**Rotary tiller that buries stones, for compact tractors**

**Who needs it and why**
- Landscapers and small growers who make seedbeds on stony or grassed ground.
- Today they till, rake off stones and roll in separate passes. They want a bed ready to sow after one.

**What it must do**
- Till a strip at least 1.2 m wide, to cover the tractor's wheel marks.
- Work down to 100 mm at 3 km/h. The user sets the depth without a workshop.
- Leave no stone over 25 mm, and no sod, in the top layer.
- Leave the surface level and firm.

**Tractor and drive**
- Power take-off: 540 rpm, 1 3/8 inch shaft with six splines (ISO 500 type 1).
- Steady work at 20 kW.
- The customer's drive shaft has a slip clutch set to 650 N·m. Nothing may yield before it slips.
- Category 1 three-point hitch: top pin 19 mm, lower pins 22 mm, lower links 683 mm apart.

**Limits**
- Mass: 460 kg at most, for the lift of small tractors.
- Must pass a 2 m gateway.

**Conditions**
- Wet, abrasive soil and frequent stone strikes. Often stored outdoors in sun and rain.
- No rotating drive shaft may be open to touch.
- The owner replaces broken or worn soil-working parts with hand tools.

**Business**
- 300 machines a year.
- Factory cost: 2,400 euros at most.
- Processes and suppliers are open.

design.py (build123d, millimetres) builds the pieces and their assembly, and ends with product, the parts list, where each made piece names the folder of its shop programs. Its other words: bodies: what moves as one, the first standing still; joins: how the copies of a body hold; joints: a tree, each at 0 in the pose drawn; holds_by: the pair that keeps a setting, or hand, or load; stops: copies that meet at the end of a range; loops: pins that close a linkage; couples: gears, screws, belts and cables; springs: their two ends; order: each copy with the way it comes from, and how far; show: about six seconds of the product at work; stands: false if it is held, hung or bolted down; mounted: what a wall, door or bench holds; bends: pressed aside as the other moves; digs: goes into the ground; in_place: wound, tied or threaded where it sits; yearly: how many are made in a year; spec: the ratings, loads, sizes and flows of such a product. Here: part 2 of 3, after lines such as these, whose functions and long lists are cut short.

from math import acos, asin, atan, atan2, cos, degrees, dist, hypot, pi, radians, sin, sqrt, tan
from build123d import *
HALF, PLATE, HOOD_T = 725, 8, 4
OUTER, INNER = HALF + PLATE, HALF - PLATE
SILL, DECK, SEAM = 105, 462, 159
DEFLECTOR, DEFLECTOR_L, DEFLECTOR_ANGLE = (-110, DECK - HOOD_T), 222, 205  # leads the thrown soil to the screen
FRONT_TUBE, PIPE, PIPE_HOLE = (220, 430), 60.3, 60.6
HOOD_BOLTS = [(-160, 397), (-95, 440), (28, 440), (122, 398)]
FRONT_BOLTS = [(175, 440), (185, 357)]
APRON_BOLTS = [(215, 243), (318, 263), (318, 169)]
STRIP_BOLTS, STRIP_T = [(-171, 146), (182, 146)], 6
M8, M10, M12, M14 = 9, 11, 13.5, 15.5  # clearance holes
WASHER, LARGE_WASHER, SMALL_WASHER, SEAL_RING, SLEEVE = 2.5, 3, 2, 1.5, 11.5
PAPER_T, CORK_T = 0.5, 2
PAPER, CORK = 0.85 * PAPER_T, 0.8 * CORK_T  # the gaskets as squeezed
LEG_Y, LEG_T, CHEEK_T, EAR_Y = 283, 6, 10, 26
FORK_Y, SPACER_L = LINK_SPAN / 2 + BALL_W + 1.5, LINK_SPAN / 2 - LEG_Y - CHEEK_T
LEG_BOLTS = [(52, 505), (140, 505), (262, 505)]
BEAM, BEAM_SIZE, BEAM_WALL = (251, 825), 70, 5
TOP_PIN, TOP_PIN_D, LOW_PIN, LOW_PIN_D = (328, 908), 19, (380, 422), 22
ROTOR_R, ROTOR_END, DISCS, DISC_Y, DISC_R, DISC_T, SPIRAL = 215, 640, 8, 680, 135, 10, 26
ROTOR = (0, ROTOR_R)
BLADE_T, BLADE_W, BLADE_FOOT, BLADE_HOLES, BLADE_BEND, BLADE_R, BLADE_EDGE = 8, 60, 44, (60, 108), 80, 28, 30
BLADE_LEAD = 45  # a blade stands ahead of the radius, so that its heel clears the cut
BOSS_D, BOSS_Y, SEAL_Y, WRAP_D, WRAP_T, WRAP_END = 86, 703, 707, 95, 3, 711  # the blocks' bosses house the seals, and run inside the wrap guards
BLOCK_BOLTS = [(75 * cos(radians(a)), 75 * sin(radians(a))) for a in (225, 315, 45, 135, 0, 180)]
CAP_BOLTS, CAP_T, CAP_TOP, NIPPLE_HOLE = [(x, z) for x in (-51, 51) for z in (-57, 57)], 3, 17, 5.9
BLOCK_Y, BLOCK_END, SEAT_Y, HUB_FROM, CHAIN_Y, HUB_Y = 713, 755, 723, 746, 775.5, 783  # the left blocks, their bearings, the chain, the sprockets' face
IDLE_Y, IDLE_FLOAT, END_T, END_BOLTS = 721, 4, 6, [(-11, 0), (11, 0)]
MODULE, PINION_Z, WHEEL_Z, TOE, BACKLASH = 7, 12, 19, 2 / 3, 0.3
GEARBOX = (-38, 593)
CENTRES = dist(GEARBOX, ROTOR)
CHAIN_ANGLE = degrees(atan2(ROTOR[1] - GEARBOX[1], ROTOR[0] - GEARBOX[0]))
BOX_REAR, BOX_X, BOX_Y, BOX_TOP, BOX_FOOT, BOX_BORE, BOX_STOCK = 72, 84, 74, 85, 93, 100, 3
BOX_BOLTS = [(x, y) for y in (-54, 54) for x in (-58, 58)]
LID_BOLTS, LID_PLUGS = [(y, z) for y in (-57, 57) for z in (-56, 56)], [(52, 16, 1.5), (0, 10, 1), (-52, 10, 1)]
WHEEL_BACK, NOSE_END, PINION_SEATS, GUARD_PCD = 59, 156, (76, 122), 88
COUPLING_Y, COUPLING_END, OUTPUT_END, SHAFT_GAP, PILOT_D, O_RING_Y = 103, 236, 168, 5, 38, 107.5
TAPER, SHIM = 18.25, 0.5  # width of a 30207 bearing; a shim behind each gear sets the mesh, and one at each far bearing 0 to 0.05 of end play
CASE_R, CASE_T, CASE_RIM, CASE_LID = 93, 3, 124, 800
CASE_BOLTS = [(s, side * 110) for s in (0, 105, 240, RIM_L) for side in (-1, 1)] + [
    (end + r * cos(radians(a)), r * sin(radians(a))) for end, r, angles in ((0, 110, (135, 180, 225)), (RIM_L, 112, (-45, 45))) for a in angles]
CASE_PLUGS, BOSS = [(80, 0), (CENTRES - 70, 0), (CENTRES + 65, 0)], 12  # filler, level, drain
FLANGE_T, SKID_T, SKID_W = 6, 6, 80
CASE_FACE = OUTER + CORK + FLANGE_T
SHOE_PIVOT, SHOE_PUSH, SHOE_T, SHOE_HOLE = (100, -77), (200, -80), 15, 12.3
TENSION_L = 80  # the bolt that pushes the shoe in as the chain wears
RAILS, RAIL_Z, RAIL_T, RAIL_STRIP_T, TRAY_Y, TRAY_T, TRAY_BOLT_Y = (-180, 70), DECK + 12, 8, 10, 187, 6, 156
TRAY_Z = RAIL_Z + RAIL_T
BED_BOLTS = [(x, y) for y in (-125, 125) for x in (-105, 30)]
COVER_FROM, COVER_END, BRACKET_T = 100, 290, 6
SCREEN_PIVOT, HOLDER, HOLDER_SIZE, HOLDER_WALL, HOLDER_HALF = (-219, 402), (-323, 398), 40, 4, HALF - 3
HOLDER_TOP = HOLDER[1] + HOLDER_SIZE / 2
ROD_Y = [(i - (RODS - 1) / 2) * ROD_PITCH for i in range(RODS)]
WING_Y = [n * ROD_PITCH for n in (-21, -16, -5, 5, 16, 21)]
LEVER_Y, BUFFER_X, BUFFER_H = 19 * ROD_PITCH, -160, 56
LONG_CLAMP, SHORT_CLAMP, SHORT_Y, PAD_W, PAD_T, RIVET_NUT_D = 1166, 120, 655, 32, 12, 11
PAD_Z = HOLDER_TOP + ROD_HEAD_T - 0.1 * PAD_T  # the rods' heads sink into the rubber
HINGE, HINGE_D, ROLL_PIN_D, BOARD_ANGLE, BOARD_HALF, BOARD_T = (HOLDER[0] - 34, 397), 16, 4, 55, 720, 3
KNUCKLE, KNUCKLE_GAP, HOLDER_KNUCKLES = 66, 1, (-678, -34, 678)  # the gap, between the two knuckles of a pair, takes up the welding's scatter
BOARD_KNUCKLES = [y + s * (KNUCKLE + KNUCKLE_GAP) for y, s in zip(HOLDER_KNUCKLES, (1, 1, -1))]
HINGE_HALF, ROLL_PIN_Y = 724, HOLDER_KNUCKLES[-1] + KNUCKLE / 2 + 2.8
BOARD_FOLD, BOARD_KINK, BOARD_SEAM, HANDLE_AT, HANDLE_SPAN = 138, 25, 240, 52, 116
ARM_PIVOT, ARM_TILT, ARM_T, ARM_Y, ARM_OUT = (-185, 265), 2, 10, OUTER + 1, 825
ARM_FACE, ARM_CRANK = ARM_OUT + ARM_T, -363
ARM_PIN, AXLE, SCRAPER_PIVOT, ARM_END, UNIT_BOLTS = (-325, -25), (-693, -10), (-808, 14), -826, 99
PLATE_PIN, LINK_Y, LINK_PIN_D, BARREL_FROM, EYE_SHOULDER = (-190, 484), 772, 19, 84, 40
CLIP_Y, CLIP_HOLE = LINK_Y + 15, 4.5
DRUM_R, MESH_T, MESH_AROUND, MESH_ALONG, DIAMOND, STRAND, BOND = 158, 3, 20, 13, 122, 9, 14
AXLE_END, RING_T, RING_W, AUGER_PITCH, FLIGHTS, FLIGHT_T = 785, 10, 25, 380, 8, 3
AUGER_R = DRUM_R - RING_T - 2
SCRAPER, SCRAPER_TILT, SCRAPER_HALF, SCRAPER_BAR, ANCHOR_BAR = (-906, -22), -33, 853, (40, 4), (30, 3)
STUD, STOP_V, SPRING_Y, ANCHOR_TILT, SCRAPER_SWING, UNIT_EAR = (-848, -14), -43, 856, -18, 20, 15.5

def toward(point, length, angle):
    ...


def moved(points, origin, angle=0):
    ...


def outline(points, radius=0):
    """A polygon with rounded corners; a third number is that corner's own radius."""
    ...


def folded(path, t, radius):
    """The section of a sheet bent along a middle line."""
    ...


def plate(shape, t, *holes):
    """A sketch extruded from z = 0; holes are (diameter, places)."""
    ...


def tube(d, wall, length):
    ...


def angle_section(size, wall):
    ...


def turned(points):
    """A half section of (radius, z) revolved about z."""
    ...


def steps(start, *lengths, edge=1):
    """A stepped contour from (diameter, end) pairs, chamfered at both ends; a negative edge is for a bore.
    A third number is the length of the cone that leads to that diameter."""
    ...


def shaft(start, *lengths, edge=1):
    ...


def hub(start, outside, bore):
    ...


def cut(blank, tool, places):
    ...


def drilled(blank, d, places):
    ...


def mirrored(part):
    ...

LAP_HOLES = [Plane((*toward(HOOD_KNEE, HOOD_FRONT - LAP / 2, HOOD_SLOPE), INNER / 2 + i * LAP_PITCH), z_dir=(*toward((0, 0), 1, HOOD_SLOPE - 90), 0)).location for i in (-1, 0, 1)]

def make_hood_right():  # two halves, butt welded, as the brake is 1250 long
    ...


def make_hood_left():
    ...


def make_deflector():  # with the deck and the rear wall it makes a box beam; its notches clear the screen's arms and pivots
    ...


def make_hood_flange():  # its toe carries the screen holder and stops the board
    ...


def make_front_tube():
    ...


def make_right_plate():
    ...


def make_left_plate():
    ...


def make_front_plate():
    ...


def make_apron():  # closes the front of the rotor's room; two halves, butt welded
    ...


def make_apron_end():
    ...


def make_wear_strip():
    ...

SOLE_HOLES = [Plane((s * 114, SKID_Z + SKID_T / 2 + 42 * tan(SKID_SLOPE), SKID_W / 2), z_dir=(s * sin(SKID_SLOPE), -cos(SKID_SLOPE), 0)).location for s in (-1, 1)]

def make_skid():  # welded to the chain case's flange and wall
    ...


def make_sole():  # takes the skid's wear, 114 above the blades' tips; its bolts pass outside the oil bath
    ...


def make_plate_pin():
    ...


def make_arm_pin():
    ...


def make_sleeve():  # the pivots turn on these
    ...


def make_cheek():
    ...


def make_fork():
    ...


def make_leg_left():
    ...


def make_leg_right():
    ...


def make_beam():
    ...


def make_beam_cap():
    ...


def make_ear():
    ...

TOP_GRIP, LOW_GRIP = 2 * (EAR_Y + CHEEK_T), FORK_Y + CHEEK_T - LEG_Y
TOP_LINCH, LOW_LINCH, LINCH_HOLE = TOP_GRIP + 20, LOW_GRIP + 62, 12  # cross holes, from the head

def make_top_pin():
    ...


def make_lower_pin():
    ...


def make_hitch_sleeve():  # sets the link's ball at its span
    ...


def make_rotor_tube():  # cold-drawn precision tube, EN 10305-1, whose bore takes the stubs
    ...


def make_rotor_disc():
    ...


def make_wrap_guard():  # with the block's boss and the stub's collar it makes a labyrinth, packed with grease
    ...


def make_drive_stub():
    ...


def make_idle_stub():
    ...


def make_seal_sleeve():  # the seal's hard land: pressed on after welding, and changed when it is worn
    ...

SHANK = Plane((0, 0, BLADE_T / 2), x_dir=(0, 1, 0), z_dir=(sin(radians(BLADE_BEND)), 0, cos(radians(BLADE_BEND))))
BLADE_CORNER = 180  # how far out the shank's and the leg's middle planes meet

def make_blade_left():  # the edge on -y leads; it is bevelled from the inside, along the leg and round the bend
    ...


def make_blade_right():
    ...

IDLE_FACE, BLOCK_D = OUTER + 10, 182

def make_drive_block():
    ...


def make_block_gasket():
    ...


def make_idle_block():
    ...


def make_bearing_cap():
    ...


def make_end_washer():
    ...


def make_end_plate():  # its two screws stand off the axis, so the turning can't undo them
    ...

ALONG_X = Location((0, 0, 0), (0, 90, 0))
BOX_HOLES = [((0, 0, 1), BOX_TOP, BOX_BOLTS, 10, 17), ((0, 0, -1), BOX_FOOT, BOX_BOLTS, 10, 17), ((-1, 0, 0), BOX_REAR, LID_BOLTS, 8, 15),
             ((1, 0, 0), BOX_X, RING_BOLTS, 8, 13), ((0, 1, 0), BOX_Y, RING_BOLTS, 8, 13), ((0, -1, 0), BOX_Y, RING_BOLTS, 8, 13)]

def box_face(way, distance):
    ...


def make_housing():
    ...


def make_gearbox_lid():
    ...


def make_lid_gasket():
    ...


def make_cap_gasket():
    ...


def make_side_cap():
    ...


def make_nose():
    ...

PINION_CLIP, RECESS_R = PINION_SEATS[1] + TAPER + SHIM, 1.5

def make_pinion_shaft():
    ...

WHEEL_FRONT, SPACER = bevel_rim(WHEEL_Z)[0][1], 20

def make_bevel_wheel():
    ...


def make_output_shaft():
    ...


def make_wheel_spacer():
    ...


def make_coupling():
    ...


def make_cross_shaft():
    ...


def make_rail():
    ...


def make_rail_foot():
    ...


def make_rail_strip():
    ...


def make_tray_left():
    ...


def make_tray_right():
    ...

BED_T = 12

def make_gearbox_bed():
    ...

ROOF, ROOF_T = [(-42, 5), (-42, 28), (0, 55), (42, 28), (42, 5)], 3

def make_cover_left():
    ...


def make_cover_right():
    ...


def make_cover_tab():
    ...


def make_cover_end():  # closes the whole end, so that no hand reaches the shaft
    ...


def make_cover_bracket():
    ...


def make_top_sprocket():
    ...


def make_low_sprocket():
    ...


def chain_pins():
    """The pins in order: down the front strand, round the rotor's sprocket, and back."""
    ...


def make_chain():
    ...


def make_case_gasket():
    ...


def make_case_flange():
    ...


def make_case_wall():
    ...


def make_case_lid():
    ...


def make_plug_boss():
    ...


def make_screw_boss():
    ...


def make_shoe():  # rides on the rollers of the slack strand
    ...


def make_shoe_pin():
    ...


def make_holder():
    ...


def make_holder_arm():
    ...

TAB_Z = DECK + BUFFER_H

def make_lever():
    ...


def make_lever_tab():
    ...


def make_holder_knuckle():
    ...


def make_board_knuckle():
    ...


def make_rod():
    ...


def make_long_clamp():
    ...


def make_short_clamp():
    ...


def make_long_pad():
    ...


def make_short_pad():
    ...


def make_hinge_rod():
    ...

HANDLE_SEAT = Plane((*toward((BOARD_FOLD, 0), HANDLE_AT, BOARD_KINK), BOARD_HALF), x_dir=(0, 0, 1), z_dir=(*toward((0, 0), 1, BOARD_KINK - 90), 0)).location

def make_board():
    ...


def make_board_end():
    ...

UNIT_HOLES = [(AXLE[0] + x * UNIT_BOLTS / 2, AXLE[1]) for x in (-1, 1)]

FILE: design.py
def make_arm_right():
    crank, top, bottom = ARM_OUT - ARM_Y, 31, -59
    with BuildPart() as arm:
        with BuildSketch(Plane.XZ):
            add(folded([(25, ARM_T / 2), (ARM_CRANK, ARM_T / 2), (ARM_CRANK - crank, ARM_T / 2 + crank), (ARM_END, ARM_T / 2 + crank)], ARM_T, 12))
        extrude(amount=60, both=True)
        with BuildSketch():
            add(outline([(25, top), (ARM_END, top, 12), (ARM_END, bottom), (-62, bottom), (25, -11)], 3))
            for d, places in ((20.4, [(0, 0), ARM_PIN]), (M12, UNIT_HOLES + [SCRAPER_PIVOT, (-493, AXLE[1])])):
                with Locations(*places):
                    Circle(d / 2, mode=Mode.SUBTRACT)
        extrude(amount=crank + ARM_T, mode=Mode.INTERSECT)
    return arm.part


def make_arm_left():
    return mirrored(make_arm_right())


def make_stop_boss():
    return tube(18, 5, 20)


def make_axle_tube():
    return tube(PIPE, 4, 2 * AXLE_END)


def make_axle_stub():
    return shaft(AXLE_END - 25, (52, AXLE_END + 2), (24.99, ARM_OUT - 2))


def make_spider():
    with BuildSketch() as shape:
        Circle(42)
        with PolarLocations(0, 3):
            Rectangle(DRUM_R, 14, align=(Align.MIN, Align.CENTER))
        Circle(DRUM_R - RING_T - 0.1, mode=Mode.INTERSECT)
    return plate(shape.sketch, 12, (PIPE_HOLE, [(0, 0)]))


def make_ring():
    return tube(2 * DRUM_R, RING_T, RING_W)


MESH_L, MESH_R, MESH_STEP = MESH_ALONG * DIAMOND / 2, DRUM_R + STRAND + 0.6, 180 / MESH_AROUND


def make_mesh():  # half the drum, of expanded steel: zigzag strands that stand on edge, bonded where they meet
    pitch = 2 * MESH_R * sin(radians(MESH_STEP / 2))
    lean, rise = degrees(asin(STRAND / pitch)), sqrt(pitch**2 - STRAND**2)
    bond = Plane((MESH_R, 0, 0), x_dir=(0, 0, 1), z_dir=(*toward((0, 0), 1, MESH_STEP / 2 - lean + 180), 0)).offset(-0.5)
    path = [(min(max(i * DIAMOND / 2 + s * BOND / 2, 0), MESH_L), i % 2) for i in range(MESH_ALONG + 1) for s in (-1, 1)]
    with BuildPart() as mesh:
        for row in (0, 1):
            with BuildPart(mode=Mode.PRIVATE) as strand:
                with BuildSketch(bond):
                    Polygon(*[(u, rise * (k != row) + s * MESH_T / 2) for s in (-1, 1) for u, k in path[::-s]], align=None)
                extrude(amount=STRAND + 1, dir=bond.z_dir)
            with PolarLocations(0, MESH_AROUND, row * MESH_STEP):
                add(strand.part)
    return mesh.part


def helicoid(inner, outer, angle):
    """A right-handed screw surface, symmetric about +x."""
    height = AUGER_PITCH * angle / 360
    return Face.make_surface_from_curves(*[Helix(AUGER_PITCH, height, r, (0, 0, -height / 2), mode=Mode.PRIVATE).edge().rotate(Axis.Z, -angle / 2) for r in (inner, outer)])


def make_flight():  # half a turn of the auger that clears the drum
    with BuildPart() as flight:
        thicken(helicoid(PIPE / 2 + 0.1, AUGER_R, 190), FLIGHT_T / 2, both=True)
        split(bisect_by=Plane.YZ.offset(0.1))
    return flight.part


def make_scraper():
    return plate(angle_section(*SCRAPER_BAR), 2 * SCRAPER_HALF)


def make_scraper_lever():  # its nose meets the bearing's flange before the springs go over centre
    seat = moved([(4, 40), (4, 10), (10, 4), (36, 4)], SCRAPER, SCRAPER_TILT)
    u, v = toward(UNIT_HOLES[0], UNIT_EAR + 8, 115)
    (tip,) = moved([(u - SCRAPER_PIVOT[0], v - SCRAPER_PIVOT[1])], SCRAPER_PIVOT, SCRAPER_SWING)
    with BuildSketch() as shape:
        add(outline(seat + [(-835, -36, 10), (-787, -2, 20), (-787, 36, 18), (-842, 38, 5)]))
        SlotCenterPoint((-783, 25), tip, 16)
    return plate(shape.sketch, ARM_T, (20.4, [SCRAPER_PIVOT]), (M10, [STUD]))


ANCHOR_L, ANCHOR_BOLT, ANCHOR_PITCH, ANCHOR_HOOK, HOOK_D = 70, 17, 20, 28, 8
ANCHOR_HOLES = [Location((0, ANCHOR_BOLT, ANCHOR_L / 2 + i * ANCHOR_PITCH), (0, 90, 0)) for i in (-1, 0, 1)]
HOOK_HOLES = [Location((SPRING_Y - ARM_FACE, 0, ANCHOR_L / 2 + i * ANCHOR_HOOK), (90, 0, 0)) for i in (-1, 1)]


def make_anchor():
    return drilled(drilled(plate(angle_section(*ANCHOR_BAR), ANCHOR_L), M12, ANCHOR_HOLES), HOOK_D, HOOK_HOLES)


# ---- Bought parts
HEXAGON = {8: (13, 5.3, 6.8), 10: (16, 6.4, 8.4), 12: (18, 7.5, 10.8), 14: (21, 8.8, 12.8), 20: (30, 12.5, 18)}  # flats, head, nut


def hexagon(flats, height, bore=0):
    with BuildPart() as part:
        with BuildSketch():
            RegularPolygon(flats / 2, 6, major_radius=False)
        extrude(amount=height)
        r, edge = flats / 2, 0.06 * flats
        add(turned([(bore / 2, 0), (r, 0), (1.16 * r, edge), (1.16 * r, height - edge), (r, height), (bore / 2, height)]), mode=Mode.INTERSECT)
    return part.part


def make_bolt(d, length):
    return hexagon(*HEXAGON[d][:2]) + shaft(-length, (d, 1), edge=0.6)


def make_flange_bolt(length):
    return hexagon(15, 9.2) + turned([(0, -length), (5, -length), (5, 0), (11, 0), (11, 1.5), (7, 3), (0, 3)])


def make_nut(d):
    return hexagon(HEXAGON[d][0], HEXAGON[d][2], d)


def make_lock_nut(d):
    flats, _, height = HEXAGON[d]
    return make_nut(d) + turned([(d / 2, height), (0.47 * flats, height), (0.4 * flats, height + 0.3 * d), (d / 2, height + 0.3 * d)])


def make_o_ring():
    return Torus(18.75, 1.25)


def make_cap_screw():
    return cut(shaft(-20, (8, 0), (13, 8), edge=0.5), plate(RegularPolygon(3, 6, major_radius=False), 4), [(0, 0, 4)])


def make_grub_screw():
    return cut(shaft(-5, (6, 0), edge=0.6), plate(RegularPolygon(1.5, 6, major_radius=False), 2), [(0, 0, -2)])


def make_wing_screw():
    wings = outline([(-5, 2), (5, 2), (21, 15, 4), (13, 23, 4), (3, 9), (-3, 9), (-13, 23, 4), (-21, 15, 4)])
    return turned([(0, -40), (4, -40), (4, 0), (8, 0), (6.3, 10), (0, 10)]) + Location((0, 2, 0), (90, 0, 0)) * plate(wings, 4)


def make_rivet_nut():  # its neck is drawn before it is folded
    r = RIVET_NUT_D / 2
    return turned([(4, -19), (r, -19), (r, 0), (6, 0), (6, 0.6), (4.5, 0.6), (4.5, -10), (4, -11)])


def make_plug(d, length):
    return shaft(-length, (d, 0), (d + 5, 3), edge=0.5) + Pos(0, 0, 3) * hexagon(d + d // 16, 6)


def make_nipple():
    return turned([(0, -5), (3, -5), (3, 3), (2, 5), (3.2, 8), (2, 11), (0, 11)]) + hexagon(7, 3)


RING_FACE = {30: 43.3, 45: 63}  # across the inner ring's face, by bore; the 22209's takes in its cage


def make_inner_ring(d, width):
    race, rib = RING_FACE[d] - 5.2, RING_FACE[d]  # the ribs keep the rollers, and with them the outer ring
    return turned(steps(0, (rib, 0.95), (race, width - 0.95), (rib, width), edge=0.3) + steps(0, (d, width), edge=-0.6)[::-1])


def make_outer_ring(d, outside, width):
    a, b = (RING_FACE[d] - 5) / 2, (d + 0.7 * (outside - d)) / 2
    return turned([(a, 1), (b, 1), (b, 0), *steps(0, (outside, width)), (b, width), (b, width - 1), (a, width - 1)])


def make_taper_cup():
    return turned([(29, 0), (34.5, 0), (36, 1.5), (36, 15), (32.7, 15)])


def make_taper_cone():
    return turned([(17.5, 1.25), (23, 1.25), (23, 2.2), (29.45, 2.2), (32.9, 16.2), (26.5, 16.2), (26.5, TAPER), (19, TAPER), (17.5, TAPER - 1.5)])


def make_seal(d, outside, width):
    r, rim = d / 2, outside / 2
    return turned([(r + 1.5, 0), (rim, 0), (rim, width), (rim - 2, width), (rim - 2, 2), (r + 3, 2), (r + 3, width - 1), (r, width - 2), (r, width - 3)])


def make_circlip(outside, inside, t):
    return plate(Circle(outside / 2) - Circle(inside / 2) - Pos(0, -outside / 2) * Rectangle(0.15 * inside, outside / 2), t)


GRUB_SEATS = [Rot(0, 0, a) * Pos(17.5, 0, 31) * ALONG_X for a in (-90, 30)]


def make_unit_housing():
    with BuildPart() as housing:
        with BuildSketch():
            Circle(34)
            with GridLocations(UNIT_BOLTS, 0, 2, 1):
                Circle(UNIT_EAR)
            make_hull()
        extrude(amount=14)
        add(turned([(0, 14), (32, 14), (31, 27), (0, 27)]))
        Cylinder(16.9, 60, mode=Mode.SUBTRACT)
    return drilled(housing.part, 16, [(x * UNIT_BOLTS / 2, 0) for x in (-1, 1)])


def make_unit_ring():
    return cut(hub(1.7, [(33.7, 35.8)], [(25, 35.8)]), Cylinder(3, 12), GRUB_SEATS)


def make_buffer():
    return turned([(0, -BUFFER_H), (23, -BUFFER_H, 3), (26, -BUFFER_H + 8), (24, -3, 3), (0, -3)])


def make_buffer_stud():
    return shaft(-3, (42, 0), (10, 24), edge=0.5)


def make_guard():
    with BuildPart() as guard:
        with BuildSketch(Plane.XZ):
            add(folded([(30, 1.5), (82, 1.5), (84, 50), (106, 80), (108, 190)], 3, 10))
        revolve(axis=Axis.Z)
    return cut(guard.part, Cylinder(M8 / 2, 10), [(x * GUARD_PCD / 2, 0) for x in (-1, 1)])


def make_handle():
    x = HANDLE_SPAN / 2
    grip = plate(outline([(-x - 11, 0), (-x + 11, 0), (-x + 14, 28, 6), (x - 14, 28, 6), (x - 11, 0), (x + 11, 0), (x + 4, 40, 12), (-x - 4, 40, 12)]), 20)
    return cut(Location((0, 10, 0), (90, 0, 0)) * grip, Cylinder(4, 32), [(-x, 0), (x, 0)])


LINCH_D, LINCH_L, LINCH_HEAD, LINCH_TALL, LINCH_RING, LINCH_WIRE = 11, 45, 15, 11, 51, 4  # DIN 11023


def make_linch_pin():
    with BuildPart() as pin:
        with Locations((0, 0, LINCH_TALL / 2)):
            Cylinder(LINCH_HEAD / 2, LINCH_TALL)
        fillet(pin.edges().filter_by(GeomType.CIRCLE).sort_by(Axis.Z)[-1], 0.25 * LINCH_HEAD)
        with Locations((0, 0, -LINCH_L / 2)):
            Cylinder(LINCH_D / 2, LINCH_L)
        chamfer(pin.edges().filter_by(GeomType.CIRCLE).sort_by(Axis.Z)[0], 0.6 * LINCH_D, 0.25 * LINCH_D)
        with Locations(Location((0, 0, LINCH_TALL / 2), (0, 90, 0))):
            Cylinder(LINCH_WIRE / 2 + 0.15, LINCH_HEAD + 1, mode=Mode.SUBTRACT)  # the ring's ends turn in this hole
    return pin.part


def make_linch_ring():
    r, wide = (LINCH_RING - LINCH_WIRE) / 2, (LINCH_HEAD + LINCH_WIRE) / 2
    down = sqrt(r * r - wide * wide) + r
    lean = asin((LINCH_D + LINCH_WIRE + 0.1) / 2 / down)  # closed, the ring rests on the pin's side
    with BuildPart() as ring:
        with BuildLine(Plane.XZ) as path:
            Line((0.5, 0), (wide, 0))
            ThreePointArc((wide, 0), (0, -down), (-wide, 0))
            Line((-wide, 0), (-0.5, 0))
            fillet([v for v in path.vertices() if abs(v.X) > 1], 1.5 * LINCH_WIRE)
        with BuildSketch(Plane((0.5, 0, 0), z_dir=(1, 0, 0))):
            Circle(LINCH_WIRE / 2)
        sweep(path=path.wires()[0])
    return Pos(0, 0, LINCH_TALL / 2) * Rot(degrees(lean), 0, 0) * ring.part


def make_r_clip():
    grip, loop, bend, y, length = LINK_PIN_D / 2 + 2.05, 9.6, 8, 12.8, 78
    x = sqrt((grip + bend) ** 2 - y**2)
    back, f, g = -x - sqrt((bend + loop) ** 2 - (y - loop) ** 2), loop / (loop + bend), grip / (grip + bend)
    tip = length + back - loop - 2
    with BuildPart() as clip:
        with BuildLine() as wire:
            arc = Line((tip, 0), (back, 0))
            for point in ((back - f * (x + back), loop + f * (y - loop)), (-g * x, g * y), (g * x, g * y), (x + 0.77 * bend, y - 0.64 * bend)):
                arc = TangentArc(arc @ 1, point, tangent=arc % 1)
        with BuildSketch(Plane((tip, 0, 0), z_dir=(-1, 0, 0))):
            Circle(2)
        sweep(path=wire.line)
    return clip.part


LOW_EYE = moved([ARM_PIN], ARM_PIVOT, ARM_TILT)[0]
LINK_L = dist(PLATE_PIN, LOW_EYE)


def make_eye():
    with BuildPart() as eye:
        Cylinder(25, 18, rotation=(90, 0, 0))
        fillet(eye.edges().filter_by(GeomType.CIRCLE), 5)
        add(Rot(90, 0, 0) * turned([(0, -12.5), (13, -12.5), (17, -8), (17, 8), (13, 12.5), (0, 12.5)]))
        add(turned([(0, 19), (8, 19), (12, 26), (12, 36), (10, EYE_SHOULDER), (10, 150), (0, 150)]))
        Cylinder(LINK_PIN_D / 2 + 0.15, 30, rotation=(90, 0, 0), mode=Mode.SUBTRACT)
    return eye.part


def make_turnbuckle():
    """The upper eye with barrel, jam nut and tommy bar; the lower eye is screwed in and out of it."""
    end = LINK_L / 2 - BARREL_FROM
    half = [(17, end - 60), (14, end - 40), (14, end)]
    with BuildPart() as unit:
        add(make_eye())
        with Locations((0, 0, LINK_L / 2)):
            add(turned(half + [(10.05, end), (10.05, 8), (0, 8), (0, -end)] + [(r, -z) for r, z in half[::-1]]))
            add(ALONG_X * shaft(-34, (10, -30), (8, 96), (10, 100)))
        with Locations((0, 0, BARREL_FROM - HEXAGON[20][2])):
            add(make_nut(20))
    return unit.part


SPRING_R, SPRING_WIRE = 9.75, 2.5
HOOK = moved([(-ANCHOR_PITCH - ANCHOR_HOOK - 1.3, ANCHOR_BOLT - 1.5)], UNIT_HOLES[1], ANCHOR_TILT)[0]
SPRING_ANGLE = degrees(atan2(HOOK[1] - STUD[1], HOOK[0] - STUD[0]))
SPRING_FOOT = toward(STUD, -5 - SPRING_WIRE / 2, SPRING_ANGLE)
SPRING_L = dist(SPRING_FOOT, HOOK)

def make_spring():
    r, turns, lead = SPRING_R, 20, 2 * SPRING_R + 4
    with BuildPart() as spring:
        with BuildLine() as wire:
            coil = Helix((SPRING_L - 2 * lead) / turns, SPRING_L - 2 * lead, r, (0, 0, lead), mode=Mode.PRIVATE).edge().rotate(Axis.Z, 90)
            first = ThreePointArc((-0.8 * r, 0, 1.6 * r), (0, 0, 0), (r, 0, r))
            last = ThreePointArc((-r, 0, SPRING_L - r), (0, 0, SPRING_L), (0.8 * r, 0, SPRING_L - 1.6 * r))
            add(coil)
            Spline(first @ 1, coil @ 0, tangents=(first % 1, coil % 0))
            Spline(coil @ 1, last @ 0, tangents=(coil % 1, last % 0))
        with BuildSketch(Plane(first @ 0, z_dir=first % 0)):
            Circle(SPRING_WIRE / 2)
        sweep(path=wire.wire())
    return spring.part


# ---- Places; s is -1 on the right and 1 on the left
SIDES = (-1, 1)
ARM = Location((ARM_PIVOT[0], 0, ARM_PIVOT[1]), (0, -ARM_TILT, 0))
BOX, FLIP = Pos(GEARBOX[0], 0, GEARBOX[1]), Rot(180, 0, 0)


def up(z):
    return Pos(0, 0, z)


def side(y, point=(0, 0), angle=0):
    """For what is drawn in (x, z): its thickness runs from y to the right."""
    return Pos(point[0], y, point[1]) * Rot(90, 0, 0) * Rot(0, 0, angle)


def both(y, t, point=(0, 0), angle=0):
    return [side(-y, point, angle), side(y + t, point, angle)]


def out(s, y, point):
    return Pos(point[0], s * y, point[1]) * Rot(-90 * s, 0, 0)


def inward(s, y, point):
    return out(-s, -y, point)


def case(y):
    return side(y, GEARBOX, CHAIN_ANGLE)

def link(s):
    way = Vector(LOW_EYE[0] - PLATE_PIN[0], 0, LOW_EYE[1] - PLATE_PIN[1]).normalized()
    return Plane((PLATE_PIN[0], s * LINK_Y, PLATE_PIN[1]), x_dir=(-way.Z, 0, way.X), z_dir=way)


def in_mesh(point, near):
    """How far a sprocket is turned, so that a gap takes the chain's pin."""
    x, z = moved([min(chain_pins(), key=lambda p: dist(p, near))], GEARBOX, CHAIN_ANGLE)[0]
    return -degrees(atan2(z - point[1], x - point[0]))


WHEEL_TURN = in_mesh(GEARBOX, (-50, 0))
PINION_TURN = (180 - WHEEL_TURN * WHEEL_Z) / PINION_Z
TOP_SHAFT = out(1, 0, GEARBOX) * Rot(0, 0, WHEEL_TURN)
LOW_SHAFT = out(1, 0, ROTOR) * Rot(0, 0, in_mesh(ROTOR, (CENTRES + 70, 0)))
DISC_PLACES = [out(1, DISC_Y * (2 * i / (DISCS - 1) - 1), ROTOR) * Rot(0, 0, SPIRAL * i + 30) for i in range(DISCS)]
# a blade's seat: z out of the disc's face, x along the shank; left blades lie on the left faces
SEATS = {s: [disc * Rot(0, 0, a + 45 * (s + 1)) * Pos(0, -BLADE_LEAD) * Rot(90 * (1 - s), 0, 0) * up(DISC_T / 2)
             for disc in DISC_PLACES[::s][:-1] for a in (0, 180)] for s in SIDES}
ON_SEAT = Pos(BLADE_CORNER, 0, BLADE_T / 2) * Rot(0, 0, 90) * SHANK.location.inverse()
BLADE_BOLTS = [seat * Pos(r, 0, BLADE_T) for s in SIDES for seat in SEATS[s] for r in BLADE_HOLES]
DRUM = ARM * out(1, 0, AXLE)
BOARD = side(BOARD_HALF, HINGE, 180 + BOARD_ANGLE)
LID = BOX * box_face((-1, 0, 0), BOX_REAR + PAPER).location
RINGS = [BOX * box_face(way, distance + 10).location * Pos(p) for way, distance, places, *_ in BOX_HOLES[3:] for p in places]
PLATE_BOLTS = [(s, p) for s in SIDES for p in HOOD_BOLTS + FRONT_BOLTS + APRON_BOLTS]
LAP_BOLTS = [side(y) * p * up(1.5 * HOOD_T) for y in (0, INNER) for p in LAP_HOLES]
SOLE_BOLTS = [side(CASE_FACE + SKID_W) * p * up(1.5 * SKID_T) for p in SOLE_HOLES]
UNDER_DECK = Location((DEFLECTOR[0], 0, DEFLECTOR[1]), (0, -DEFLECTOR_ANGLE, 0))
IN_OIL = [(1, p) for p in HOOD_BOLTS[1:3]]  # their heads lie inside the chain case
BLOCKS, SQUEEZED = [out(1, 0, ROTOR), out(1, 0, GEARBOX)], up((PAPER - PAPER_T) / 2)
LOWER_BOLTS, UPPER_BOLTS = [inward(1, BLOCK_Y, p) for p in moved(BLOCK_BOLTS, ROTOR)], [out(1, OUTER, p) for p in moved(BLOCK_BOLTS, GEARBOX)]
END_SCREWS = [end * Pos(*p, HUB_Y + END_T) for end in (LOW_SHAFT, TOP_SHAFT) for p in END_BOLTS]
TAPERS = [inward(s, WHEEL_BACK + TAPER, GEARBOX) for s in SIDES] + [BOX * ALONG_X * p for p in (up(PINION_SEATS[0] + TAPER) * FLIP, up(PINION_SEATS[1]))]
GUARD_BOLTS = [BOX * ALONG_X * Pos(s * GUARD_PCD / 2, 0, NOSE_END + 3) for s in SIDES]
LARGE_PLUGS = [LID * Pos(0, LID_PLUGS[0][0], PLATE)] + [case(CASE_LID + CASE_T + BOSS) * Pos(p) * FLIP for p in CASE_PLUGS]
SMALL_PLUGS = [LID * Pos(0, z, PLATE) for z, *_ in LID_PLUGS[1:]]
LINCHES = [Location((TOP_PIN[0], TOP_GRIP / 2 - TOP_LINCH, TOP_PIN[1] + TOP_PIN_D / 2), (0, 0, 180))] + [
    Location((LOW_PIN[0], s * (LEG_Y + LOW_LINCH), LOW_PIN[1] + LOW_PIN_D / 2), (0, 0, 90 - 90 * s)) for s in SIDES]
HALVES = [Location(), Location((0, 2 * ROOF[0][1], 0), (0, 0, 180))]
CASE_PLACES = moved(CASE_BOLTS, GEARBOX, CHAIN_ANGLE)
SHOE_AT = moved([SHOE_PIVOT], GEARBOX, CHAIN_ANGLE)[0]
TENSION = case(CHAIN_Y) * Location((SHOE_PUSH[0], 0, 0), (90, 0, 0))
STOP_U = moved([SCRAPER_BAR], SCRAPER, SCRAPER_TILT)[0][0]
STOPS = [ARM * Location((ARM_END, s * (ARM_FACE + 9), STOP_V), (0, -90, 0)) for s in SIDES]
PIVOTS = [inward(s, INNER, SCREEN_PIVOT) for s in SIDES] + [out(s, OUTER, ARM_PIVOT) for s in SIDES] + [ARM * inward(s, ARM_OUT, SCRAPER_PIVOT) for s in SIDES]
UNITS = [ARM * inward(s, ARM_OUT, AXLE) for s in SIDES]
GRUBS = [unit * seat for unit in UNITS for seat in GRUB_SEATS]
CLAMP_Z = PAD_Z + PAD_T
SHORTS = [Location((HOLDER[0], s * SHORT_Y, 0), (0, 0, 90 - 90 * s)) for s in SIDES]

if __name__ == "__main__":
    def at(part, places):
        return [place * part for place in places]

    assembly = Compound(children=[
        side(0) * make_hood_right(),  # Hood right-1
        side(0) * make_hood_left(),  # Hood left-1
        UNDER_DECK * make_deflector(),  # Deflector-1
        *at(make_hood_flange(), both(INNER, PLATE)),  # Hood flange
        side(INNER, FRONT_TUBE) * make_front_tube(),  # Front tube-1
        *at(make_cheek(), both(LEG_Y, CHEEK_T)),  # Cheek
        *at(make_fork(), both(FORK_Y, CHEEK_T)),  # Fork
        *at(make_rail_foot(), [Pos(x, s * 238, DECK) for x in RAILS for s in SIDES]),  # Rail foot
        *at(make_rail(), [Pos(x, 0, RAIL_Z) for x in RAILS]),  # Rail
        *at(make_rail_strip(), [Pos(x, 0, RAIL_Z - RAIL_STRIP_T) for x in RAILS]),  # Rail strip
        side(-HALF) * make_right_plate(),  # Right plate-1
        side(OUTER) * make_left_plate(),  # Left plate-1
        *at(make_plate_pin(), [out(s, HALF, PLATE_PIN) for s in SIDES]),  # Plate pin
        side(CASE_FACE + SKID_W) * make_skid(),  # Skid-1
        side(CASE_FACE + SKID_W) * make_sole(),  # Sole-1
        *at(make_bolt(10, 25), SOLE_BOLTS),  # Sole bolt
        *at(make_lock_nut(10), [p * FLIP * up(2 * SKID_T) for p in SOLE_BOLTS]),  # Sole nut
        *at(make_front_plate(), both(HALF, PLATE)),  # Front plate
        *at(make_apron(), both(0, INNER)),  # Apron
        *at(make_apron_end(), both(INNER, PLATE)),  # Apron end
        *at(make_bolt(10, 20), LAP_BOLTS),  # Apron bolt
        *at(make_lock_nut(10), [p * FLIP * up(2 * HOOD_T) for p in LAP_BOLTS]),  # Apron nut
        *at(tube(24, 5.5, WASHER), [out(s, OUTER, p) for s, p in PLATE_BOLTS + [(s, SCREEN_PIVOT) for s in SIDES] if (s, p) not in IN_OIL]),  # Washer
        *at(tube(18, 2.65, SEAL_RING), [out(s, OUTER, p) for s, p in IN_OIL] + [TENSION * up(CASE_R + CASE_T + BOSS)]),  # Large bonded seal
        *at(make_bolt(12, 35), [out(s, OUTER + (SEAL_RING if (s, p) in IN_OIL else WASHER), p) for s, p in PLATE_BOLTS]),  # Plate bolt
        *at(make_lock_nut(12), [inward(s, INNER, p) for s, p in PLATE_BOLTS]),  # Plate nut
        side(-OUTER) * make_wear_strip(),  # Wear strip-1
        *at(make_bolt(10, 30), [out(-1, OUTER + STRIP_T, p) for p in STRIP_BOLTS]),  # Strip bolt
        *at(make_lock_nut(10), [inward(-1, HALF, p) for p in STRIP_BOLTS]),  # Strip nut
        side(-LEG_Y) * make_leg_right(),  # Leg right-1
        side(LEG_Y) * make_leg_left(),  # Leg left-1
        side(LEG_Y - LEG_T, BEAM) * make_beam(),  # Beam-1
        *at(make_beam_cap(), [out(s, LEG_Y, BEAM) for s in SIDES]),  # Beam cap
        *at(make_ear(), both(EAR_Y, CHEEK_T)),  # Ear
        *at(tube(28, 6.5, WASHER), [out(s, LEG_Y + CHEEK_T, p) for s in SIDES for p in LEG_BOLTS]),  # Leg washer
        *at(make_bolt(14, 40), [out(s, LEG_Y + CHEEK_T + WASHER, p) for s in SIDES for p in LEG_BOLTS]),  # Leg bolt
        *at(make_lock_nut(14), [inward(s, LEG_Y - LEG_T, p) for s in SIDES for p in LEG_BOLTS]),  # Leg nut
        side(TOP_GRIP / 2, TOP_PIN) * make_top_pin(),  # Top pin-1
        *at(make_lower_pin(), [out(s, LEG_Y, LOW_PIN) for s in SIDES]),  # Lower pin
        *at(make_hitch_sleeve(), [out(s, LEG_Y + CHEEK_T, LOW_PIN) for s in SIDES]),  # Hitch sleeve
        *at(make_linch_pin(), LINCHES),  # Linch pin
        *at(make_linch_ring(), LINCHES),  # Linch ring
        side(ROTOR_END, ROTOR) * make_rotor_tube(),  # Rotor tube-1
        *at(make_rotor_disc(), [p * up(-DISC_T / 2) for p in DISC_PLACES]),  # Rotor disc
        LOW_SHAFT * make_drive_stub(),  # Drive stub-1
        out(-1, 0, ROTOR) * make_idle_stub(),  # Idle stub-1
        *at(make_wrap_guard(), [out(s, DISC_Y + DISC_T / 2, ROTOR) for s in SIDES]),  # Wrap guard
        *at(make_seal_sleeve(), [out(-1, IDLE_Y - SEAT_Y, ROTOR), LOW_SHAFT]),  # Seal sleeve
        *at(make_blade_right(), [p * ON_SEAT for p in SEATS[-1]]),  # Blade right
        *at(make_blade_left(), [p * ON_SEAT for p in SEATS[1]]),  # Blade left
        *at(make_bolt(12, 35), BLADE_BOLTS),  # Blade bolt
        *at(hexagon(18, 12, 12), [p * FLIP * up(BLADE_T + DISC_T) for p in BLADE_BOLTS]),  # Blade nut
        *at(make_drive_block(), BLOCKS),  # Drive block
        *at(make_block_gasket(), [p * up(HALF - PAPER) * SQUEEZED for p in BLOCKS]),  # Block gasket
        *at(tube(16, 2.65, SEAL_RING), LOWER_BOLTS + UPPER_BOLTS),  # Bonded seal
        *at(make_bolt(10, 35), [p * up(SEAL_RING) for p in LOWER_BOLTS]),  # Lower block bolt
        *at(make_lock_nut(10), [out(1, OUTER, p) for p in moved(BLOCK_BOLTS, ROTOR)]),  # Lower block nut
        *at(make_bolt(10, 40), [p * up(SEAL_RING) for p in UPPER_BOLTS]),  # Upper block bolt
        *at(make_lock_nut(10), [inward(1, BLOCK_Y - 4 * (i > 3), p) for i, p in enumerate(moved(BLOCK_BOLTS, GEARBOX))]),  # Upper block nut
        *at(make_seal(55, 72, 8), [p * up(SEAL_Y) for p in BLOCKS]),  # Drive seal
        *at(make_outer_ring(45, 85, HUB_FROM - SEAT_Y), [p * up(SEAT_Y) for p in BLOCKS]),  # Drive bearing outer
        *at(make_inner_ring(45, HUB_FROM - SEAT_Y), [p * up(SEAT_Y) for p in BLOCKS]),  # Drive bearing inner
        *at(make_circlip(88.5, 75, 3), [p * up(HUB_FROM + 0.05) for p in BLOCKS]),  # Drive circlip
        out(-1, 0, ROTOR) * make_idle_block(),  # Idle block-1
        out(-1, SEAL_Y, ROTOR) * make_seal(55, 72, 8),  # Idle seal-1
        out(-1, IDLE_Y, ROTOR) * make_outer_ring(30, 72, 19),  # Idle bearing outer-1
        out(-1, IDLE_Y, ROTOR) * make_inner_ring(30, 19),  # Idle bearing inner-1
        out(-1, IDLE_FACE, ROTOR) * make_bearing_cap(),  # Bearing cap-1
        out(-1, IDLE_FACE + CAP_TOP + CAP_T / 2, ROTOR) * make_nipple(),  # Grease nipple-1
        *at(make_bolt(10, 35), [inward(-1, HALF, p) for p in moved(CAP_BOLTS, ROTOR)]),  # Cap bolt
        *at(make_lock_nut(10), [out(-1, IDLE_FACE + CAP_T, p) for p in moved(CAP_BOLTS, ROTOR)]),  # Cap nut
        out(-1, IDLE_Y + 19, ROTOR) * make_end_washer(),  # End washer-1
        out(-1, IDLE_Y + 19 + END_T, ROTOR) * make_bolt(12, 40),  # End bolt-1
        *at(make_end_plate(), [p * up(HUB_Y) for p in (LOW_SHAFT, TOP_SHAFT)]),  # End plate
        *at(make_circlip(14.8, 8.1, SMALL_WASHER), END_SCREWS),  # Lock washer
        *at(make_bolt(8, 20), [p * up(SMALL_WASHER) for p in END_SCREWS]),  # End screw
        BOX * make_housing(),  # Housing-1
        LID * up(-PAPER) * SQUEEZED * make_lid_gasket(),  # Lid gasket-1
        LID * make_gearbox_lid(),  # Gearbox lid-1
        *at(make_bolt(8, 20), [LID * Pos(*p, PLATE) for p in LID_BOLTS]),  # Lid bolt
        *at(tube(20, 1.9, SEAL_RING), LARGE_PLUGS),  # Plug ring
        *at(make_plug(16, 12), [p * up(SEAL_RING) for p in LARGE_PLUGS[:2]]),  # Breather
        *at(make_plug(16, 12), [p * up(SEAL_RING) for p in LARGE_PLUGS[2:]]),  # Oil plug
        *at(tube(14, 1.9, 1), SMALL_PLUGS),  # Small plug ring
        *at(make_plug(10, 8), [p * up(1) for p in SMALL_PLUGS]),  # Small plug
        *at(make_cap_gasket(), [out(s, BOX_Y, GEARBOX) * SQUEEZED for s in SIDES] + [BOX * ALONG_X * up(BOX_X) * SQUEEZED]),  # Cap gasket
        *at(make_side_cap(), [out(s, 0, GEARBOX) for s in SIDES]),  # Side cap
        BOX * ALONG_X * make_nose(),  # Nose-1
        *at(make_cap_screw(), RINGS),  # Cap screw
        BOX * ALONG_X * Rot(0, 0, PINION_TURN) * make_pinion_shaft(),  # Pinion shaft-1
        TOP_SHAFT * make_bevel_wheel(),  # Bevel wheel-1
        TOP_SHAFT * make_output_shaft(),  # Output shaft-1
        out(1, WHEEL_FRONT - SPACER, GEARBOX) * make_wheel_spacer(),  # Wheel spacer-1
        *at(make_taper_cup(), TAPERS),  # Gear bearing outer
        *at(make_taper_cone(), TAPERS),  # Gear bearing inner
        *at(tube(45, 4.95, SHIM), [p * up(TAPER) for p in TAPERS]),  # Shim
        *at(make_seal(35, 52, 7), [inward(s, COVER_FROM - 3, GEARBOX) for s in SIDES]),  # Side seal
        BOX * ALONG_X * up(NOSE_END - 1) * FLIP * make_seal(35, 72, 10),  # Input seal-1
        BOX * ALONG_X * up(PINION_CLIP) * make_circlip(41, 33, 1.5),  # Pinion circlip-1
        BOX * ALONG_X * up(NOSE_END) * make_guard(),  # Input guard-1
        *at(tube(24, 7.8, SMALL_WASHER), GUARD_BOLTS),  # Guard washer
        *at(make_bolt(8, 16), [p * up(SMALL_WASHER) for p in GUARD_BOLTS]),  # Guard bolt
        up(TRAY_Z + TRAY_T) * make_gearbox_bed(),  # Gearbox bed-1
        *at(make_flange_bolt(25), [Pos(GEARBOX[0] + x, y, TRAY_Z + TRAY_T) * FLIP for x, y in BOX_BOLTS]),  # Foot bolt

        up(TRAY_Z) * make_tray_right(),  # Tray right-1
        up(TRAY_Z) * make_tray_left(),  # Tray left-1
        *at(make_bolt(10, 35), [Pos(*p, TRAY_Z) * FLIP for p in BED_BOLTS]),  # Bed bolt
        *at(make_lock_nut(10), [Pos(*p, TRAY_Z + TRAY_T + BED_T) for p in BED_BOLTS]),  # Bed nut
        *at(make_flange_bolt(25), [Pos(x, s * TRAY_BOLT_Y, TRAY_Z + TRAY_T) for x in RAILS for s in SIDES]),  # Tray bolt
        TOP_SHAFT * make_coupling(),  # Coupling-1
        TOP_SHAFT * up(O_RING_Y) * make_o_ring(),  # O-ring-1
        TOP_SHAFT * make_cross_shaft(),  # Cross shaft-1
        *at(make_cover_right(), [side(-COVER_FROM, GEARBOX) * half for half in HALVES]),  # Cover right
        *at(make_cover_left(), [side(BOSS_Y - 1, GEARBOX) * half for half in HALVES]),  # Cover left
        side(-COVER_END, GEARBOX) * make_cover_end(),  # Cover end-1
        *at(make_cover_tab(), [side(BLOCK_Y, GEARBOX, a) for a in (0, 180)]),  # Cover tab
        *at(make_cover_bracket(), [BOX * Rot(0, 0, a) for a in (180, 0)]),  # Cover bracket

        *at(make_flange_bolt(20), [BOX * Pos(*p, BOX_TOP + BRACKET_T) for p in BOX_BOLTS]),  # Bracket bolt
        TOP_SHAFT * make_top_sprocket(),  # Top sprocket-1
        LOW_SHAFT * make_low_sprocket(),  # Low sprocket-1
        case(CHAIN_Y) * make_chain(),  # Chain-1
        out(1, 0, SHOE_AT) * make_shoe_pin(),  # Shoe pin-1
        case(CHAIN_Y + SHOE_T / 2) * make_shoe(),  # Shoe-1
        out(1, CHAIN_Y + 7.85, SHOE_AT) * make_circlip(16, 11.5, 1),  # Shoe circlip-1
        case(OUTER + CORK_T) * make_case_gasket(),  # Case gasket-1
        case(CASE_FACE) * make_case_flange(),  # Case flange-1
        case(CASE_LID) * make_case_wall(),  # Case wall-1
        case(CASE_LID + CASE_T) * make_case_lid(),  # Case lid-1
        *at(make_plug_boss(), [case(CASE_LID + CASE_T + BOSS) * Pos(p) for p in CASE_PLUGS]),  # Plug boss
        TENSION * up(CASE_R + CASE_T) * make_screw_boss(),  # Screw boss-1
        TENSION * up(TENSION_L - SHOE_PUSH[1]) * make_bolt(12, TENSION_L),  # Tension bolt-1
        TENSION * up(CASE_R + CASE_T + BOSS + SEAL_RING) * make_nut(12),  # Tension nut-1
        *at(make_bolt(8, 30), [out(1, CASE_FACE, p) for p in CASE_PLACES]),  # Case bolt
        *at(make_lock_nut(8), [inward(1, HALF, p) for p in CASE_PLACES]),  # Case nut
        *at(make_sleeve(), PIVOTS),  # Sleeve
        *at(tube(37, 12, LARGE_WASHER), [p * up(SLEEVE) for p in PIVOTS]),  # Pivot washer
        *at(make_bolt(12, 50), [out(s, OUTER + WASHER, SCREEN_PIVOT) for s in SIDES]),  # Screen bolt
        *at(make_bolt(12, 40), [p * up(SLEEVE + LARGE_WASHER) for p in PIVOTS[2:4]] + [p * FLIP * up(ARM_T) for p in PIVOTS[4:]]),  # Pivot bolt
        *at(make_lock_nut(12), [p * FLIP * up(PLATE) if i in (2, 3) else p * up(SLEEVE + LARGE_WASHER) for i, p in enumerate(PIVOTS)]),  # Pivot nut
        side(HOLDER_HALF, HOLDER) * make_holder(),  # Holder-1
        *at(make_holder_arm(), both(INNER - ARM_T - 0.75, ARM_T)),  # Holder arm
        *at(make_lever(), both(LEVER_Y - PLATE / 2, PLATE)),  # Lever
        *at(make_lever_tab(), [Pos(0, s * LEVER_Y, TAB_Z) for s in SIDES]),  # Lever tab
        *at(make_holder_knuckle(), [side(y + KNUCKLE / 2, HINGE) for y in HOLDER_KNUCKLES]),  # Holder knuckle
        *at(make_buffer(), buffers := [Pos(BUFFER_X, s * LEVER_Y, TAB_Z) for s in SIDES]),  # Buffer
        *at(make_buffer_stud(), buffers),  # Buffer stud
        *at(make_lock_nut(10), [p * up(PLATE) for p in buffers]),  # Buffer nut
        *at(make_rod(), [Pos(HOLDER[0], y, HOLDER_TOP) for y in ROD_Y]),  # Rod
        *at(make_rivet_nut(), [Pos(HOLDER[0], y, HOLDER_TOP) for y in WING_Y]),  # Rivet nut
        Pos(HOLDER[0], 0, PAD_Z) * make_long_pad(),  # Long pad-1
        *at(make_short_pad(), [p * up(PAD_Z) for p in SHORTS]),  # Short pad
        Pos(HOLDER[0], 0, CLAMP_Z) * make_long_clamp(),  # Long clamp-1
        *at(make_short_clamp(), [p * up(CLAMP_Z) for p in SHORTS]),  # Short clamp
        *at(make_wing_screw(), [Location((HOLDER[0], y, CLAMP_Z + 2), (0, 0, -30)) for y in WING_Y]),  # Wing screw
        BOARD * make_board(),  # Board-1
        BOARD * make_board_end(),  # Board end-1
        *at(make_board_knuckle(), [side(y + KNUCKLE / 2, HINGE) for y in BOARD_KNUCKLES]),  # Board knuckle
        side(HINGE_HALF, HINGE) * make_hinge_rod(),  # Hinge rod-1
        *at(tube(ROLL_PIN_D, 0.8, 22), [Pos(HINGE[0], s * ROLL_PIN_Y, HINGE[1] - 11) for s in SIDES]),  # Spring pin
        BOARD * HANDLE_SEAT * up(BOARD_T / 2) * make_handle(),  # Handle-1
        *at(make_bolt(8, 16), [BOARD * HANDLE_SEAT * Pos(s * HANDLE_SPAN / 2, 0, -BOARD_T / 2) * FLIP for s in SIDES]),  # Handle bolt
        ARM * side(-ARM_Y) * make_arm_right(),  # Arm right-1
        ARM * side(ARM_Y) * make_arm_left(),  # Arm left-1
        *at(make_arm_pin(), [ARM * out(s, ARM_Y, ARM_PIN) * Rot(0, 0, 90) for s in SIDES]),  # Arm pin
        *at(make_stop_boss(), [p * FLIP for p in STOPS]),  # Stop boss
        *at(make_bolt(8, 60), [p * up(ARM_END - STOP_U - HEXAGON[8][1]) for p in STOPS]),  # Stop screw
        *at(make_nut(8), STOPS),  # Stop nut
        *at(make_unit_housing(), UNITS),  # Roller bearing
        *at(make_unit_ring(), UNITS),  # Roller bearing ring
        *at(make_grub_screw(), GRUBS),  # Grub screw
        *at(make_anchor(), [ARM * Location((UNIT_HOLES[1][0], s * ARM_FACE, AXLE[1]), (0, -ANCHOR_TILT, 0))
                            * Plane((-ANCHOR_PITCH + s * ANCHOR_L / 2, 0, ANCHOR_BOLT), x_dir=(0, s, 0), z_dir=(-s, 0, 0)).location for s in SIDES]),  # Anchor
        *at(make_bolt(12, 45), [ARM * out(s, ARM_FACE + 3 * i, p) for s in SIDES for i, p in enumerate(UNIT_HOLES)]),  # Unit bolt
        *at(tube(24, 5.5, WASHER), ears := [ARM * inward(s, ARM_OUT - 14, p) for s in SIDES for p in UNIT_HOLES]),  # Unit washer
        *at(make_lock_nut(12), [p * up(WASHER) for p in ears]),  # Unit nut
        DRUM * up(-AXLE_END) * make_axle_tube(),  # Axle tube-1
        *at(make_axle_stub(), [ARM * out(s, 0, AXLE) for s in SIDES]),  # Axle stub
        *at(make_flight(), [DRUM * Location((0, 0, (i - (FLIGHTS - 1) / 2) * AUGER_PITCH / 2), (0, 0, 315 + 180 * i)) for i in range(FLIGHTS)]),  # Flight
        *at(make_spider(), [ARM * p for p in both(AXLE_END - 18, 12, AXLE, 100)]),  # Spider
        *at(make_ring(), [DRUM * up(y - RING_W / 2) for y in (-AXLE_END + 5, 0, AXLE_END - 5)]),  # Ring
        *at(make_mesh(), [DRUM * FLIP * Location((0, 0, i * MESH_L), (0, 0, (i + 1) * MESH_STEP)) for i in (0, -1)]),  # Mesh
        ARM * side(SCRAPER_HALF, SCRAPER, SCRAPER_TILT) * make_scraper(),  # Scraper-1
        *at(make_scraper_lever(), [ARM * p for p in both(ARM_OUT - ARM_T - 0.75, ARM_T)]),  # Scraper lever
        *at(make_bolt(10, 60), [ARM * inward(s, ARM_OUT - ARM_T - 0.75, STUD) for s in SIDES]),  # Spring stud
        *at(make_lock_nut(10), [ARM * out(s, y, STUD) for s in SIDES for y in (ARM_OUT - 0.75, SPRING_Y + 2)]),  # Stud nut
        *at(make_spring(), [ARM * side(s * SPRING_Y, SPRING_FOOT, SPRING_ANGLE) * ALONG_X * Rot(0, 0, 90) for s in SIDES]),  # Spring
        *at(make_turnbuckle(), [link(s).location for s in SIDES]),  # Turnbuckle
        *at(make_eye(), [link(s).location * up(LINK_L) * FLIP for s in SIDES]),  # Turnbuckle eye
        *at(make_r_clip(), [side(s * CLIP_Y, PLATE_PIN, 90 - 90 * s) for s in SIDES] + [ARM * side(s * CLIP_Y, ARM_PIN, -90) for s in SIDES]),  # R-clip
    ])


# ---- The product
def made(names, material, finish):
    return {n: {"folder": n.lower().replace(" ", "_"), "material": material, "finish": finish} for n in names.split(", ")}


def bought(names, sold_as, finish="zinc steel", material="steel", **more):
    return {n: {"bought": sold_as, "finish": finish, "material": material, **more} for n in names.split(", ")}


def iso(**sizes):
    return {n.replace("_", " "): {"bought": size, "finish": "zinc steel"} for n, size in sizes.items()}


def thread(male, d, pitch, start, end, **more):
    return {"male": male, "d": d, "pitch": pitch, "from": [0, 0, start], "to": [0, 0, end], **more}


def ids(name, first, last=None, step=1):
    return [f"{name}-{i}" for i in range(first, (last or first) + 1, step)]


def all_of(**counts):
    return [c for name, count in counts.items() for c in ids(name.replace("_", " "), 1, count)]


def put(copies, way=None, travel=60):
    step = {"put": copies.split(", ") if isinstance(copies, str) else copies}
    return {**step, "from": list(way), "travel": travel} if way else step


def outward(name, count=1, travel=60, first=1, sign=1):
    """Two steps: the right copies from the right and the left ones from the left, or from the middle with sign -1."""
    return [put(ids(name, first + i * count, first + (i + 1) * count - 1), (0, s * sign, 0), travel) for i, s in enumerate(SIDES)]


def under_hood(nut, s, x, z, clear=19):
    """A nut that is brought up along the side plate, behind the rotor or before it."""
    across = [-165 - x, 0, 385 - z] if z > 300 else [-40 if x > ROTOR_R else x / 2, 0, 0]
    return {"put": [nut], "path": [[0, -clear * s, 0], across, [0, 0, -400]]}


def group(name, steps, way=None, travel=60, **more):
    return [{"group": name, "steps": steps}, {**put("@" + name, way, travel), **more}]


def joined(how, *pairs):
    return [[a, b, how] for a, others in pairs for b in (others.split(", ") if isinstance(others, str) else others)]


def place(point, y=0, frame=Location()):
    return list((frame * Pos(point[0], y, point[1])).position)


S235, S355, ORANGE, BLACK = "mild steel S235", "structural steel S355", "#f4501a paint", "#1d1a17 paint"
BEARING_UNIT, LINCH_PIN = "two-bolt flange bearing UCFL205 with grub screws", "linch pin 11 x 45, shaft up to 32, DIN 11023"
PIECES = {
    **made("Hood flange, Front tube, Cheek, Fork, Front plate, Apron, Apron end, "
           "Leg right, Leg left, Beam, Beam cap, Ear, Gearbox bed, Tray right, Tray left, Cover right, Cover left, Cover end, Cover tab, Cover bracket, "
           "Case flange, Case wall, Case lid, Plug boss, Screw boss, Board, Board end, Board knuckle", S235, ORANGE),
    **made("Hood right, Hood left, Deflector, Skid, Sole, Rail foot, Rail, Right plate, Left plate, Plate pin, Shoe pin", S355, ORANGE),
    **made("Holder, Holder arm, Lever, Lever tab, Holder knuckle, Axle tube, Spider, Ring, Flight, Wrap guard, Scraper, Scraper lever, Gearbox lid", S235, BLACK),
    "Stop boss": {"folder": "stop_boss", "material": S235, "finish": BLACK, "threads": [thread(False, 8, 1.25, 0, 20)]},
    **made("Rotor tube, Rotor disc, Idle stub, Arm right, Arm left, Arm pin, Axle stub", S355, BLACK),
    **made("Blade right, Blade left, Rod, Drive stub, Cross shaft, Coupling", "alloy steel 42CrMo4", BLACK),
    **made("Seal sleeve", "bearing steel 100Cr6", "bright steel"),
    **made("Drive block, Idle block, Housing, Side cap, Nose", "cast iron", BLACK),
    **made("Wear strip, Rail strip, Sleeve, Hitch sleeve, End washer, End plate, Long clamp, Short clamp, Hinge rod, Anchor", S235, "zinc steel"),
    **made("Bearing cap", "steel DC01", "zinc steel"),
    **made("Top pin, Lower pin", "steel C45", "zinc steel"),
    **made("Pinion shaft, Bevel wheel", "case-hardening steel 16MnCr5", "steel"),
    **made("Output shaft", "alloy steel 42CrMo4", "steel"),
    **made("Top sprocket, Low sprocket, Shoe", "steel C45", "steel"),
    **made("Wheel spacer", S235, "steel"),
    **made("Long pad, Short pad", "rubber NR", "black rubber"),
    **made("Case gasket", "cork", "cork"),
    **made("Block gasket, Cap gasket, Lid gasket", "card", "card"),  # oil-proof gasket paper
